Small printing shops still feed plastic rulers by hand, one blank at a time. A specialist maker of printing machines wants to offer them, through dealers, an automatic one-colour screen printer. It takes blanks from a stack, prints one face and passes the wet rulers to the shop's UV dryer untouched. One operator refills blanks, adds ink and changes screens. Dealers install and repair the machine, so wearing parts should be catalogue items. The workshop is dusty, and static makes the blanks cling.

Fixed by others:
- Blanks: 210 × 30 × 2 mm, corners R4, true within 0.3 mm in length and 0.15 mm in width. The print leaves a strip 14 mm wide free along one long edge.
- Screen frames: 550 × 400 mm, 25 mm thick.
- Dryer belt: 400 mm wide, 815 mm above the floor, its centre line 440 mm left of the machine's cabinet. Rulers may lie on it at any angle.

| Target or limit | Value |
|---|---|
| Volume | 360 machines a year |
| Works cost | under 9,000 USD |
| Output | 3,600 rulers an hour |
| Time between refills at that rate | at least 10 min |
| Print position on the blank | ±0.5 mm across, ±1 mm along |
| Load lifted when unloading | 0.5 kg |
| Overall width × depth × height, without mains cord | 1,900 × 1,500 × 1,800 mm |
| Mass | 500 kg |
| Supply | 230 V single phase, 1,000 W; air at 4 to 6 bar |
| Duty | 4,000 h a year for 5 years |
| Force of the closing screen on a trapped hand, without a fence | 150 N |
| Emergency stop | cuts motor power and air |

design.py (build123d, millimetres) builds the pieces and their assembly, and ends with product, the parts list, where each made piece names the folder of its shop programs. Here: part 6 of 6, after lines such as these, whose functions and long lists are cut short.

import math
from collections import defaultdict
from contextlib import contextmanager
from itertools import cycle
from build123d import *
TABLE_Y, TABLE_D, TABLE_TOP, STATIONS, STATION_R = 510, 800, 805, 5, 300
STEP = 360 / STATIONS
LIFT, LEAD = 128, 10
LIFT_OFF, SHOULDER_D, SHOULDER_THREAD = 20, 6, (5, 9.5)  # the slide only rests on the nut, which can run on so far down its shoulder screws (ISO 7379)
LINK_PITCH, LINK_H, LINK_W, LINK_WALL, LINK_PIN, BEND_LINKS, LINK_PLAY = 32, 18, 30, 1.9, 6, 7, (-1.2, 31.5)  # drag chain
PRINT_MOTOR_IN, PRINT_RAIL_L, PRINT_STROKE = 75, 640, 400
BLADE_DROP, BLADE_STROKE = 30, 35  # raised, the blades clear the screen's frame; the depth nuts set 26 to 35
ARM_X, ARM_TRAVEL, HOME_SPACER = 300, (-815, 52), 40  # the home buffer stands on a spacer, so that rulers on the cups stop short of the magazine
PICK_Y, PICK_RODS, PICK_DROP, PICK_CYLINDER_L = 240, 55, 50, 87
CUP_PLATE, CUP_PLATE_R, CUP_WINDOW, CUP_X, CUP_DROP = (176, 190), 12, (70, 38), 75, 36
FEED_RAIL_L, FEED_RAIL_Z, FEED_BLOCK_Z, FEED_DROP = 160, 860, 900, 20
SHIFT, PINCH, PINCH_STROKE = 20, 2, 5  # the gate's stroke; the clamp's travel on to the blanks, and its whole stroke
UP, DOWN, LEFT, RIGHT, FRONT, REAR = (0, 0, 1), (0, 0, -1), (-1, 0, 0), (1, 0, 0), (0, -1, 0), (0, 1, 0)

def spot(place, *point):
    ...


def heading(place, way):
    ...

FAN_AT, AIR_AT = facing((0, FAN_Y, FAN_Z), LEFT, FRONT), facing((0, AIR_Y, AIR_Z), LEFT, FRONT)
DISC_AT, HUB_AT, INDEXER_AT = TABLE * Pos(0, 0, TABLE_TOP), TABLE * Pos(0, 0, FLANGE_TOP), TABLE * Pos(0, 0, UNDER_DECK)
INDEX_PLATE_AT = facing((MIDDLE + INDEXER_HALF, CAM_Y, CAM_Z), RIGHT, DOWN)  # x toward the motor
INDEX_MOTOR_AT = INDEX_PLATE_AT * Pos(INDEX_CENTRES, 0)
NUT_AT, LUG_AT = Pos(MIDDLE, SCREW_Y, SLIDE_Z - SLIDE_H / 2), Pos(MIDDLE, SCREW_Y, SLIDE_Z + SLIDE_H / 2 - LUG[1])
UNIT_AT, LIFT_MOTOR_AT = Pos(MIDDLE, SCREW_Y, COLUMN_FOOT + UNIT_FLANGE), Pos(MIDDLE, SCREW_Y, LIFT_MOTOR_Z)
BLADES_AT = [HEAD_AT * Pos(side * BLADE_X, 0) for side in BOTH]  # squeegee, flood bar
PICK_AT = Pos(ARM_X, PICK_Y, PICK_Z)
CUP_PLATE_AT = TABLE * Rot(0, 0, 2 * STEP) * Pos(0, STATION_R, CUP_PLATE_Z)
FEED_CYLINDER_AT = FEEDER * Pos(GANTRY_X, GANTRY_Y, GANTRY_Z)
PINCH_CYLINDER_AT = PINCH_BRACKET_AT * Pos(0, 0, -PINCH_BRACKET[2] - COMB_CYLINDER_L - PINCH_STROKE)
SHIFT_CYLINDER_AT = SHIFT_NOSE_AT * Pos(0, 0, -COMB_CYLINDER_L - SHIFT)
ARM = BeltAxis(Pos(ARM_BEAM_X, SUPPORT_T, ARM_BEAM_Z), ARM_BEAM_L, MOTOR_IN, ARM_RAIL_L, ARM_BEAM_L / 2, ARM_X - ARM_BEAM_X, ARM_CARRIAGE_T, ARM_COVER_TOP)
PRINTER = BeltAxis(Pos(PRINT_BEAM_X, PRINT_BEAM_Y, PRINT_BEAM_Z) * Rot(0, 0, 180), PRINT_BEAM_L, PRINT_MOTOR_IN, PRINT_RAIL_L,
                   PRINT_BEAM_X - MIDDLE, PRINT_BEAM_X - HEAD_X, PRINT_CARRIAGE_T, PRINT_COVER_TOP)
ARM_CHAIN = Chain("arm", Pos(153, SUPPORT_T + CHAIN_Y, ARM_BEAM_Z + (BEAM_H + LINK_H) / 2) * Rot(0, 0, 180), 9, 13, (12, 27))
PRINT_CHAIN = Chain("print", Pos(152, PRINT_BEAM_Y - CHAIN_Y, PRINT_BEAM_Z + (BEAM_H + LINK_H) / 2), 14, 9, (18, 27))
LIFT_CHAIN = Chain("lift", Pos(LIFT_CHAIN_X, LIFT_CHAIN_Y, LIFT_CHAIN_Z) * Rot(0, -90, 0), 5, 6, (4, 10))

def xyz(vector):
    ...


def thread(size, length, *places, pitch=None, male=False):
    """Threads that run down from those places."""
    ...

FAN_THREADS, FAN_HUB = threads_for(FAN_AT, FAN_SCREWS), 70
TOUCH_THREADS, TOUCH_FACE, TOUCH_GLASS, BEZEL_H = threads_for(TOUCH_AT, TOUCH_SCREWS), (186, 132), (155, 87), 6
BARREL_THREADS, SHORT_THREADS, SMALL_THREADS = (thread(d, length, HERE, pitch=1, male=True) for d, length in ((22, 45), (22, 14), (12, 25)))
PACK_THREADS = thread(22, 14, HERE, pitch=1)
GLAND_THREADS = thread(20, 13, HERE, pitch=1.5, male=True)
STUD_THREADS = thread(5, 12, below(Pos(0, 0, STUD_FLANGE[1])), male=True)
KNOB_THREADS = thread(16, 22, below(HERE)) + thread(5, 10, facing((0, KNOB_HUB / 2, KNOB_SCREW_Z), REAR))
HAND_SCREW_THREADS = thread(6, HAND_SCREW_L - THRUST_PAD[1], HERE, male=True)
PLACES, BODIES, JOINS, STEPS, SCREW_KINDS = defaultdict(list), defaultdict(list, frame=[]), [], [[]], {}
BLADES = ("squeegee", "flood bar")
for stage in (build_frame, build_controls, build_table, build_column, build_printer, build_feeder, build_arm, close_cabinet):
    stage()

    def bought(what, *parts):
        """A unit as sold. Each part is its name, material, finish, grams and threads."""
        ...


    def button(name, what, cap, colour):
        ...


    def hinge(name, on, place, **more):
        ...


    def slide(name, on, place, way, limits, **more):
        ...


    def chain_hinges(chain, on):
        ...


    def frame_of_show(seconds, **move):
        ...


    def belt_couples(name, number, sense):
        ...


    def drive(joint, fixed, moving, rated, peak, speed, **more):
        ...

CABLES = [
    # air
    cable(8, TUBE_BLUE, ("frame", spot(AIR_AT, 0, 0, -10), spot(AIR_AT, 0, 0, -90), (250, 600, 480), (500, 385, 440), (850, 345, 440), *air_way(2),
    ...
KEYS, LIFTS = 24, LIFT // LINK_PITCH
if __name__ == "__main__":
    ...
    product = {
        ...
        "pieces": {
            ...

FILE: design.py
            **bought("fan 180 x 60, 230 V, 45 W", ("Fan", "aluminium", "black paint", 1250, FAN_THREADS), ("Fan rotor", "PBT-GF30", "black plastic", 350)),
            **bought("wire fan guard 180", ("Fan guard", "steel", "chrome", 90)),
            **bought("touch screen 7 inch, 24 V", ("Touch screen", "ABS", "#c4c6c8 plastic", 520, TOUCH_THREADS), ("Touch screen face", "PC", "#6e7074 plastic", 20), ("Touch screen glass", "glass", "#23252b plastic", 35)),
            **bought("panel clamp for touch screen", ("Touch screen clamp", "steel", "zinc steel", 110)),
            **button("Lamp", "signal lamp 22 mm, red, 24 V", "Lamp lens", "#c8142a plastic"),
            **button("Start", "push button 22 mm, green, 1 NO, 24 V", "Start button", "#14865a plastic"),
            **button("Reset", "push button 22 mm, blue, 1 NO, 24 V", "Reset button", "#1e50b4 plastic"),
            **button("Stop", "emergency stop 22 mm, latching, 2 NC, 24 V", "Stop button", "#d8281e plastic"),
            **bought("ring nut M22 x 1", ("Ring nut", "PA6", "black plastic", 3, thread(22, 7, Pos(0, 0, 7), pitch=1))),
            **bought("rotary switch head 22 mm, two positions", ("Switch plate", "ABS", "#808284 plastic", 25, SHORT_THREADS), ("Switch knob", "ABS", "black plastic", 10)),
            **bought("cam switch contacts, two poles, 230 V, 20 A", ("Switch contacts", "PA6", "black plastic", 95, PACK_THREADS)),
            **bought("USB panel socket 22 mm, with cap", ("Socket", "zinc", "chrome", 25, SHORT_THREADS), ("Socket cap", "rubber", "black rubber", 5)),
            **bought("fuse holder 5 x 20, with fuse 10 A, 250 V", ("Fuse holder", "bakelite", "black plastic", 8, SMALL_THREADS)),
            **bought("circular socket GX12, 2 pins, for the foot switch", ("Pedal socket", "zinc", "nickel", 10, SMALL_THREADS)),
            **bought("cable gland M20", ("Gland", "PA6", "black plastic", 12, GLAND_THREADS)),
            **bought("stepper driver 48 V, 7.2 A", ("Stepper driver", "aluminium", "black paint", 550)),
            **bought("enclosed power supply 230 V to 48 V, 12.5 A, 600 W", ("Motor supply", "aluminium", "aluminium", 950)),
            **bought("enclosed power supply 230 V to 24 V, 6.5 A, 150 W", ("Logic supply", "aluminium", "aluminium", 480)),
            **bought("mounting rail 35 x 7.5", ("Mounting rail", "steel", "zinc steel", 180)),
            **bought("terminal blocks, 20 ways, clip-on", ("Terminals", "PA6", "grey plastic", 160)),
            **bought("PLC 24 V, 24 inputs, 24 outputs, 4 pulse trains, clip-on", ("PLC", "ABS", "grey plastic", 550)),
            **bought("safety relay 24 V, 3 NO and 1 NC, monitored reset, clip-on", ("Safety relay", "PA6", "yellow plastic", 180)),
            **bought("contactor 12 A, coil 24 V, 1 NC mirror contact, clip-on", ("Contactor", "PA6", "grey plastic", 350)),
            **bought("circuit breaker C10, two poles, 230 V, clip-on", ("Breaker", "PA6", "white plastic", 220)),
            **bought("ring terminal M5, for the earth wire", ("Earth tag", "copper", "tin", 1.5)),
            **bought("weld stud M5 x 12", ("Earth stud", "steel", "copper", 2, STUD_THREADS)),
            **bought("cable grommet for a 32 mm hole", ("Grommet", "rubber", "black rubber", 3)),
            **bought("cable grommet for a 36 mm hole in plate", ("Deck grommet", "rubber", "black rubber", 5)),
            **bought("cable grommet for a 13 mm hole in plate", ("Column grommet", "rubber", "black rubber", 2)),

            **bought("star knob 104, M16, with set screw hole", ("Star knob", "bakelite", "black plastic", 190, KNOB_THREADS)),
            **bought("knurled thrust screw M6 x 20, with swivelling flat ball", ("Hand screw", "steel", "blackened steel", 38, HAND_SCREW_THREADS)),
        },
        "bodies": dict(BODIES),
        "joins": JOINS,
        "joints": [
            hinge("table", "frame", HUB_AT), hinge("camshaft", "frame", INDEX_PLATE_AT), hinge("index rotor", "frame", INDEX_MOTOR_AT),
            slide("lift", "frame", NUT_AT, UP, (-LIFT, 0), moves="lift nut"), hinge("lift rotor", "frame", UNIT_AT),
            slide("lift-off", "lift nut", NUT_AT, UP, (0, LIFT_OFF), moves="lift", after={"lift": -LIFT}),  # what lies under the screen bears its weight only
            slide("print", "lift", PRINTER.carriage, RIGHT, (0, PRINT_STROKE)), hinge("print rotor", "lift", PRINTER.motor), hinge("print idler", "lift", PRINTER.idler),
            *[slide(blade, "print", at, UP, (-BLADE_DROP, 0)) for blade, at in zip(BLADES, BLADES_AT)],
            slide("arm", "frame", ARM.carriage, RIGHT, ARM_TRAVEL), hinge("arm rotor", "frame", ARM.motor), hinge("arm idler", "frame", ARM.idler),
            slide("pick", "arm", PICK_AT, UP, (-PICK_DROP, 0)),
            slide("feeder", "frame", FEED_CYLINDER_AT, UP, (-FEED_DROP, 0)),
            slide("escapement", "feeder", SHIFT_CYLINDER_AT, heading(SHIFT_CYLINDER_AT, DOWN), (0, SHIFT)),
            slide("clamp", "feeder", PINCH_CYLINDER_AT, heading(PINCH_CYLINDER_AT, UP), (0, PINCH_STROKE)),
            *chain_hinges(ARM_CHAIN, "frame"), *chain_hinges(PRINT_CHAIN, "lift"), *chain_hinges(LIFT_CHAIN, "frame"),
        ],
        # At the lift's lower end the slide's lug lands on the nuts of the stop rod. They stop the slide, and not the ball nut, which may run on under it.
        "stops": [{"joint": "lift-off", "at": 0, "between": ["Nut bracket-1", "Ball nut-1"]}, {"joint": "lift-off", "at": LIFT_OFF, "between": ["Shoulder screw-1", "Ball nut-1"]},
                  {"joint": "pick", "at": -PICK_DROP, "between": ["Stop stud-1", "Pick arm-1"]},
                  *[{"joint": blade, "at": -BLADE_DROP, "between": [f"Nut M8-{k + 1}", "Depth stop plate-1"]} for k, blade in enumerate(BLADES)]],
        "loops": [{"between": [f"{chain.name} link {chain.count - 1}", chain.name], "at": xyz(chain.end.position), "axis": xyz(heading(chain.at, FRONT))}
                  for chain in (ARM_CHAIN, PRINT_CHAIN, LIFT_CHAIN)],
        # One turn of the camshaft is one step: the cam moves the table over 270 degrees and locks it for 90. The ratio is the mean
        "couples": [{"follows": "camshaft", "drive": "table", "ratio": STATIONS, "between": ["Camshaft-1", "Indexer output-1"], "unit": True},
                    {"follows": "index rotor", "drive": "camshaft", "between": ["Index pulley-1", "Cam pulley-1"], "belt": "Index belt-1"},
                    {"follows": "lift rotor", "drive": "lift", "ratio": -360 / LEAD, "between": ["Ball screw-1", "Ball nut-1"], "unit": True},
                    *belt_couples("print", 1, -1), *belt_couples("arm", 2, 1)],
        "bends": [["Mesh-1", "Squeegee-1"]],
        # The steppers hold 8.5 N m, and give 4.2 at 280 rpm (table, print), 3.5 at 520 (arm) and 1.5 at 1200 (lift). The cylinders are rated at 4 bar and peak at 6.
        "drives": [drive("table", "Motor-1", "Motor shaft-1", 60, 120, 90),
                   drive("lift", "Brake motor-1", "Brake motor shaft-1", 850, 4700, 200, brake=True),
                   drive("print", "Motor-2", "Motor shaft-2", 175, 350, 700),
                   drive("arm", "Motor-3", "Motor shaft-3", 145, 350, 1300),
                   *[drive(blade, f"Blade cylinder-{k + 1}", f"Blade piston rod-{k + 1}", 94, 141, 200) for k, blade in enumerate(BLADES)],
                   drive("pick", "Pick cylinder-1", "Pick piston rod-1", 125, 188, 250),
                   drive("feeder", "Feeder cylinder-1", "Feeder piston rod-1", 500, 754, 100),
                   drive("escapement", "Escapement cylinder-1", "Escapement piston rod-1", 241, 362, 200),
                   drive("clamp", "Clamp cylinder-1", "Clamp piston rod-1", 322, 483, 50)],
        "tools": [{"on": "Cup plate-1", "at": xyz(spot(CUP_PLATE_AT, 0, 0, -CUP_DROP)), "payload_kg": 0.5}],
        # Mains, 230 V 5 A: cord, main switch, fuse, breaker; then the fan, the 24 V supply and, through the contactor, the 48 V supply.
        # Earth: from the cord to the frame's stud, on to the backplate with its rail, and from the terminals to a stud on each panel.
        # 48 V 12.5 A: four drivers of 7.2 A, for the table, lift, print and arm motors (6 A each), by four black leads.
        # 24 V 6.5 A, from the terminals: PLC, touch screen, sensors, lamp, ioniser and safety relay.
        # The safety relay has the stop button's two contacts, the blue reset button and the contactor's mirror contact on its inputs, and tells its state to the PLC.
        # Its three contacts feed the contactor's coil, the dump valve, and the common of the PLC's outputs for the nine valves and the brake (a lead of its own).
        # So the stop button cuts the motors, sets the brake and lets the air out; the heads sink through their flow controls. A reset starts nothing.
        # The check valve holds the magazine up: at rest the feeder's valve feeds the cylinder's lower port, and vents the upper one and the pilot tube, which share an outlet.
        # PLC inputs, 24: dwell, lift, print and arm switches, lift-off switch (on spare cores of the print switch's lead), two light sensors, start button, foot switch,
        # safety relay, two vacuum switches, and twelve reed switches (by the wraps and two leads in the chains; the cups' vacuum switch shares the arm's).
        # The lift-off switch opens when the slide is held up by 5 mm: the lift stops and goes back up. A ruler that is missing under the screen or on the cups stops the cycle.
        # PLC outputs: four pulse trains with their directions, valves, brake and lamp.
        # Air, 4 to 6 bar: inlet, shut-off valve and filter-regulator (outside), dump valve, manifold; valves for squeegee (then its own regulator), flood bar, feeder, escapement,
        # ioniser, pick lift, pick ejector, clamp and table ejector. That one draws through the shoe, the disc's port and the jig's gallery until the screen has risen.
        # The ejector takes air at its right end and blows it out through the silencer; from its top a vacuum line runs to the distributor and the eight cups.
        "cables": CABLES,
        "order": STEPS[0],
        "show": [*[frame_of_show(0.15, lift=-LIFT * k / LIFTS, pick=-PICK_DROP * k / LIFTS, feeder=-FEED_DROP * k / LIFTS) for k in range(1, LIFTS + 1)],
                 frame_of_show(0.15, squeegee=-BLADE_DROP, clamp=PINCH),
                 frame_of_show(0.15, escapement=SHIFT),
                 frame_of_show(0.2, pick=0, escapement=0),
                 frame_of_show(0.2, clamp=0, feeder=0),
                 *[frame_of_show(0.07, arm=-LINK_PITCH * k, print=LINK_PITCH * min(k, KEYS / 2)) for k in range(1, KEYS + 1)],
                 frame_of_show(0.3, squeegee=0, pick=-PICK_DROP),
                 *[frame_of_show(0.15, lift=-LIFT * k / LIFTS, pick=-PICK_DROP * k / LIFTS, flood_bar=BLADE_DROP * (k / LIFTS - 1)) for k in range(LIFTS - 1, -1, -1)],
                 *[frame_of_show(0.07, arm=-LINK_PITCH * k, print=LINK_PITCH * min(k, KEYS / 2), table=STEP * (1 - k / KEYS)) for k in range(KEYS - 1, -1, -1)],
                 frame_of_show(0.3, flood_bar=0)],
        "spec": {"grams": 415000,
                 "volts": 230, "watts": 1000,
                 "loads": [{"on": "Gate comb-1", "newtons": 118}, {"on": "Jig-1", "newtons": 154}],  # four full stacks; the squeegee at 6 bar
                 "flows": [{"of": "air", "bar": 6, "in": xyz(spot(AIR_AT, 0, 0, 14)), "out": xyz(spot(AIR_AT, 0, 0, -18)), "bore": 5}]},
    }
